We need a new base ring for the edge ring stack in our 300 mm plasma etcher. It's the ring that lies round the wafer chuck on the electrode's shoulder, under the ceramic ring. It sets that ring's height and passes heat and 13.56 MHz bias current down. Customers wash and swap these themselves, so we need about 300 a year in lots of 25 to 50, for under 80 euros each. We're an ordinary job shop with mills, lathes, grinders, presses, lasers and welding, plus local suppliers for castings, forgings, plating, anodising and precision cleaning.

What's fixed: the chuck is 297 mm across and the wafer 300. The aluminium shoulder is flat out to an insulating ring with a 363 mm bore, centred on the chuck. Nine M2.5 tapped holes sit evenly on a 332.5 mm circle, each within 0.1 mm of true position from the chuck's axis. Screws go in at 0.4 N m, sometimes with their 6 mm washers straight on our ring. There's 1 to 2 mm of height, and we'll trim the ceramic to suit. It must sit level within 0.1 mm.

The ring mustn't touch the chuck or the insulator, or leave bare electrode showing beside a centred wafer. It sees argon, oxygen and CF4 plasma through the gaps, at a base pressure of 1e-6 mbar. Iron, chromium or nickel on wafers ruins them, so it can't be a source. Up to 200 W goes through it; keep it within 20 K of the electrode, which is held at 20 °C with the chuck while etching. Bake-out takes everything to 120 °C with no wafer in. It gets washed every 300 to 500 plasma hours in neutral detergent, pure water and isopropanol. Keep it under 250 g, since it's lowered past the chuck by hand, and make it impossible to fit wrongly.

# The design

**What the ring has to do on the shoulder**

The ring carries almost no outside load. Its work is to be a flat spacer of even thickness that stays clear of the chuck, covers the electrode and lets heat and current through. The largest force on it comes from the screws. At 0.4 N m, with the usual torque factor of 0.2, an M2.5 screw pulls 0.4 / (0.2 × 0.0025) = 800 N, so nine give 7.2 kN straight down into the shoulder.

The first choice is one ring or several segments. Three 120° segments would nest better on a sheet and waste less metal. But they need gaps at the joints, which would open the shoulder to plasma, and segments from different lots could leave height steps under the ceramic. I take one closed ring.

The second choice is how to centre it. A lip against the chuck would centre it well, but the ring must not touch the chuck. A lip would also need thicker stock and a top and bottom. The nine screws are there anyway, so they do the centring. That leaves a plain flat band with the same two faces and nine equal holes 40° apart. It fits either face up and in any of nine positions, so the shape allows no wrong way to fit it.

**Between chuck and wafer edge**

The bore has 1.5 mm a side to live in, between the chuck at 148.5 mm radius and the wafer's edge at 150 mm. The smallest wafer allowed, 299.8 mm across, takes 0.1 mm of that. Touching the chuck and baring the electrode are equally unwelcome, so I put the bore halfway across the rest, at 298.4 mm. That gives 0.70 mm to each.

The sideways errors must fit in that. A hole at its largest, 3.2 mm, lets the ring shift 0.41 mm on a screw at its thread's lower limit, about 2.38 mm. The tapped holes may be out by 0.1 mm, and my own holes by 0.1 mm from the bore (a 0.2 mm position zone). The bore's ±0.1 mm tolerance adds 0.05 mm a side. The total is 0.41 + 0.2 + 0.05 = 0.66 mm, which leaves 0.04 mm. That must also cover the chuck's own tolerance, which the buyer has still to give. Looser limits would not do: with holes of up to 3.3 mm and a bore cut to ±0.2 mm, the sum would be 0.46 + 0.2 + 0.1 = 0.76 mm, 0.06 mm too much. When the ring runs warmer than the electrode its bore grows, but its holes move out with it and use up play, so the sum does not get worse.

The holes have a lower limit as well. If the ring runs 20 K above the electrode, its holes move out by 166.25 × 23e-6 × 20 = 0.08 mm. With 0.2 mm of position errors, each hole needs 0.28 mm of radial play. The coarse ISO 273 clearance hole for M2.5 is 3.1 mm; cut to ±0.1 mm it could come out at 3.0 mm, with only 0.25 mm. I choose 3.2 mm with limits of +0 and -0.1 mm, which has 0.30 mm at worst.

At the rim, the danger is bake-out against an insulator that hardly grows. The ring's radius grows by 180 × 23e-6 × 100 = 0.41 mm. Add 0.41 mm of play on the thinnest screw, 0.2 mm of position errors, 0.1 mm for a rim off centre from the bore and 0.25 mm a side of general tolerance on the rim, and I need 1.37 mm. An outside diameter of 360 mm leaves 1.5 mm inside the 363 mm bore. At 361 mm only 1.0 mm would be left, and the ring could touch.

**A metal the wafer can live with**

Stainless sheet is tough and easy to clean, but it is made of the three metals the wafers cannot stand. In this shape it would also weigh about 380 g, over the limit. An alumina ring would suit the plasma, but a brittle ring 1 to 2 mm thick under nine screws is a poor thing to hand to a technician, and grinding it would strain the price.

I choose aluminium 6061-T6. It grows with the aluminium electrode, so bake-out does not pull the holes against the screws. Bare aluminium would scratch and meet the plasma directly, so the ring gets 20 micrometres of clear anodising all over, sealed in hot water because the common nickel salts are ruled out.

The film insulates, so I check the bias current. The ring's face is 0.0318 m². With a relative permittivity of about 8, each film is a capacitor of 8.85e-12 × 8 × 0.0318 / 20e-6 = 113 nF, or about 0.1 ohm at 13.56 MHz, and the two in series make 0.2 ohm. The brief gives neither the bias current nor the voltage drop it allows, so I ask the buyer for both; until then this stays open.

For heat, the metal itself takes 200 × 0.00152 / (167 × 0.0318) = 0.06 K. The contact with the electrode matters far more. At an assumed 500 W/m²K it takes 200 / (500 × 0.0318) = 13 K. This is a reason to keep the seat plain and full width, with Ra 0.8 micrometres on both faces.

Under a washer placed straight on the ring, 800 N spreads over the 6 mm disc less the 3.2 mm hole, 20 mm², which is 40 MPa. A bare 4.5 mm screw head would bear at about 100 MPa and could score the film, so the washers must stay.

**Thin, flat and cut from sheet**

The thickness is 1.52 mm, near the middle of the height allowed: 1.5 mm stock sheet, plus about 0.01 mm that the film adds to each face. Sheet of 1 mm would have only 28% of the bending stiffness and would kink more easily in handling. Thicker sheet resists being drawn flat. Treating the band between two screws as a beam 30.8 mm wide and 114 mm long, fixed at both ends, a 0.2 mm wave closes under 192 × 69,000 × 9.0 × 0.2 / 114³ = 16 N. A ceramic ring clamped by the screws can press that hard with ease. With the washers straight on my ring, some of the wave may stay between the screws. Either face may be the seat, so I ask for both to be flat within 0.2 mm lying free, and let the clamping do the rest.

At 300 a year and under 80 euros, the process follows from the price. Turning from 10 mm plate starts with a 3.5 kg square for a 130 g ring, and so thin a ring is likely to spring when it leaves the chuck jaws. Blanking the rim and bore would cut about 2.07 m of edge, some 650 kN, with a large die to pay for; I estimate that pays only above about 5,000 a year. Laser cutting needs no tooling and suits lots of 25 to 50.

The laser cuts holes, bore and rim in one holding, so their positions agree, and pierces in the scrap. The limits on holes and bore are near the best it can do, so a trial cut must prove them before release. It wants square through cuts and holes no smaller than the thickness. The holes are twice the thickness, with 12.15 mm of metal to the rim and 15.45 mm to the bore. The centre disc goes back to stock for smaller parts.

Both sides are then deburred by belt and brush. Any bowed ring is roller-levelled before anodising, because levelling afterwards would craze the film. In the anodising bath the ring hangs by its holes, so the rack marks end up at the screws. The film closes each hole by about 0.02 mm, a fifth of the 0.1 mm between their limits, so the holes are cut that much larger. An ultrasonic wash, a pure water rinse, a bake and double bagging finish it. Every hole goes through, so neither gas nor wash water is trapped.

**Fitting it**

I buy nothing in except sheet and finishing; the screws and washers belong to the chamber. The technician wipes the shoulder, lowers the ring over the chuck, turns it until the holes line up, lays on the ceramic ring if the screws pass through it, and starts all nine by hand. They are tightened in the order 1, 5, 9, 4, 8, 3, 7, 2, 6, first lightly and then fully.

**Check against the brief**

- Clear of the chuck: met for a chuck of 297 mm, with 0.04 mm left at worst, if the trial cut holds the limits on holes and bore. Any oversize in the chuck has to fit in that.
- Clear of the insulator: met for a bore of 363 mm, with 0.13 mm left at worst, at 120 °C. Any undersize in the insulator has to fit in that.
- No bare electrode beside a centred wafer: missed at the wafer's notch, which is 1 mm deep and bares about 0.2 mm of shoulder at its tip. Away from the notch, even a wafer at its lower limit of 299.8 mm, with the thinnest screws and every error the same way, still covers the ring's edge by 0.04 mm. At the notch, a bore small enough to cover the tip could not clear the chuck, so I ask the buyer: can the process bear bare shoulder there, up to about 1.2 mm with the ring fully off centre and a 299.8 mm wafer notched to the 1.25 mm allowed?
- Height of 1 to 2 mm: met, 1.52 mm.
- Level within 0.1 mm: not shown, and to be tested. The general tolerance on thickness, ±0.1 mm, allows 0.2 mm of difference round a ring, and some of the 0.2 mm wave may stay as well. Before release the drawing needs limits on thickness variation and on the wave left once the ring is screwed down, which together stay within 0.1 mm. Thickness is measured round each ring in the first lot. Seating between the screws is checked too, with the washers straight on the ring.
- Mass under 250 g: met. 48.3 cm³ × 2.70 = 130 g.
- Within 20 K of the electrode: to be tested. The 13 K rests on an assumed contact over the whole seat, which a wave left between the screws would reduce. Staying within 20 K takes at least 200 / (20 × 0.0318) = 314 W/m²K.
- Passing the bias current: open, until the buyer gives the current and the voltage drop allowed across the films' 0.2 ohm.
- Screw load: met, 40 MPa under the washers against a yield strength of about 240 MPa.
- Not a source of iron, chromium or nickel: to be tested on wafers. 6061 holds small amounts of iron and chromium, and the film, which grows out of it, holds some too. If they reach the wafers, a purer alloy must take its place.
- Vacuum at 1e-6 mbar: to be tested; the ring has no blind holes.
- Plasma, washing and bake-out: to be tested. The film may craze at 120 °C, in which case it must be changed for one that stands the bake, and acid or alkali would strip it. A ring that is worn through, pitted or kinked is replaced.
- Cannot be fitted wrongly: to be tested. It fits either face up and in all nine positions, and both faces carry the same 0.2 mm flatness and Ra 0.8 tolerances, so none of the 2 × 9 = 18 ways to lay it is wrong by the drawing. The first lot must show that one face seats as well as the other.
- Under 80 euros: not costed. Cutting, levelling, anodising and cleaning must be priced for lots of 25 to 50 before release. Stock sheet, laser cutting without tooling and a single piece serve it.

The main weak spot is flatness. A ring this thin can bow when it is cut free of the sheet, perhaps by 2 mm before levelling. Whether levelling holds 0.2 mm has to be confirmed on the first lot.

design.py (build123d, millimetres) builds the pieces and their assembly, and ends with product, the parts list, where each made piece names the folder of its shop programs. Its other words: bodies: what moves as one, the first standing still; order: each copy with the way it comes from, and how far; stands: false if it is held, hung or bolted down; mounted: what a wall, door or bench holds; part_of: the larger machine; yearly: how many are made in a year; spec: the ratings, loads, sizes and flows of such a product; tolerances: datums, sizes and fits that matter, by piece.

FILE: design.py
from build123d import *


# Lowest ring of the edge ring stack: the chamber's ceramic and focus rings cover it and its screws
WAFER_D = 300           # SEMI M1 wafer
CHUCK_D = WAFER_D - 3   # the chamber's chuck, which the wafer overhangs
BORE_D = (WAFER_D + CHUCK_D) / 2 - 0.1      # halfway between the chuck and the smallest wafer, 299.8
OUTER_D = 360
THICKNESS = 1.52
HOLE_CIRCLE_D = 332.5
HOLE_D = 3.2            # for the chamber's M2.5 screws and ISO 7089 washers, with room to run warmer than the electrode
HOLE_COUNT = 9
FLATNESS = 0.2
MATERIAL = "aluminium 6061-T6"      # grows with the aluminium electrode
ANODISE_UM = 20         # clear and sealed, all over, against the plasma in the stack's gaps
RANGE_C = [20, 120]     # room temperature to bake-out

HOLES = PolarLocations(HOLE_CIRCLE_D / 2, HOLE_COUNT).locations
BAND_MID_R = (OUTER_D + BORE_D) / 4
ON_SEAT = [0, BAND_MID_R, 0]                # datum A
ON_TOP = [0, BAND_MID_R, THICKNESS]         # the seat when the ring is turned over
ON_BORE = [BORE_D / 2, 0, THICKNESS / 2]    # datum B
IN_HOLES = [[hole.position.X, hole.position.Y, THICKNESS / 2] for hole in HOLES]    # one pattern, placed from A and B


def make_ring():
    with BuildPart() as ring:
        # Flat band; the underside, which seats on the electrode, is plain like the top
        with BuildSketch():
            Circle(OUTER_D / 2)
            Circle(BORE_D / 2, mode=Mode.SUBTRACT)
        extrude(amount=THICKNESS)
        # Screw holes, all through, so that no gas is trapped
        with Locations(HOLES):
            Hole(HOLE_D / 2)
    return ring.part


if __name__ == "__main__":
    ring = make_ring()
    assembly = Compound(children=[
        Location((0, 0, 0)) * ring,  # Ring-1
    ])

product = {
    "name": "Etch chamber edge ring",
    "yearly": 300,
    "part_of": "plasma etch chamber",
    "pieces": {"Ring": {"folder": "ring", "material": MATERIAL, "finish": "anodised aluminium"}},
    "bodies": {"ring": ["Ring-1"]},
    "order": [{"put": ["Ring-1"]}],
    "stands": False,
    "mounted": ["Ring-1"],      # screwed flat to the electrode; screws and washers belong to the chamber
    "tolerances": {"Ring": {
        "general": "ISO 2768-mK",
        "datums": [ON_SEAT, ON_BORE],
        "features": [*[{"at": at, "place": FLATNESS / 2, "ra": 0.8} for at in (ON_SEAT, ON_TOP)],     # flatness, either side of its own plane
                     {"at": ON_BORE, "size": [-0.1, 0.1]},
                     *[{"at": at, "size": [-0.1, 0], "position": 0.2} for at in IN_HOLES]],
    }},
    "spec": {
        "size": [OUTER_D, OUTER_D, THICKNESS],
        "grams": 130,
        "mates": [["Ring-1", f"PCD {HOLE_CIRCLE_D}"],
                  ["Ring-1", "flat seat on the electrode", [0, 0, 0], [0, 0, -1]],
                  ["Ring-1", f"clearance bore {BORE_D}"]],
        "wafer": WAFER_D,
        "vacuum": ["Ring-1"],
        "mbar": 1e-6,
        "wetted": ["Ring-1"],
        "meets": ["Ar plasma", "O2 plasma", "CF4 plasma"],
        "range_c": RANGE_C,
        "celsius": RANGE_C,
        "bake_c": RANGE_C[1],
    },
}
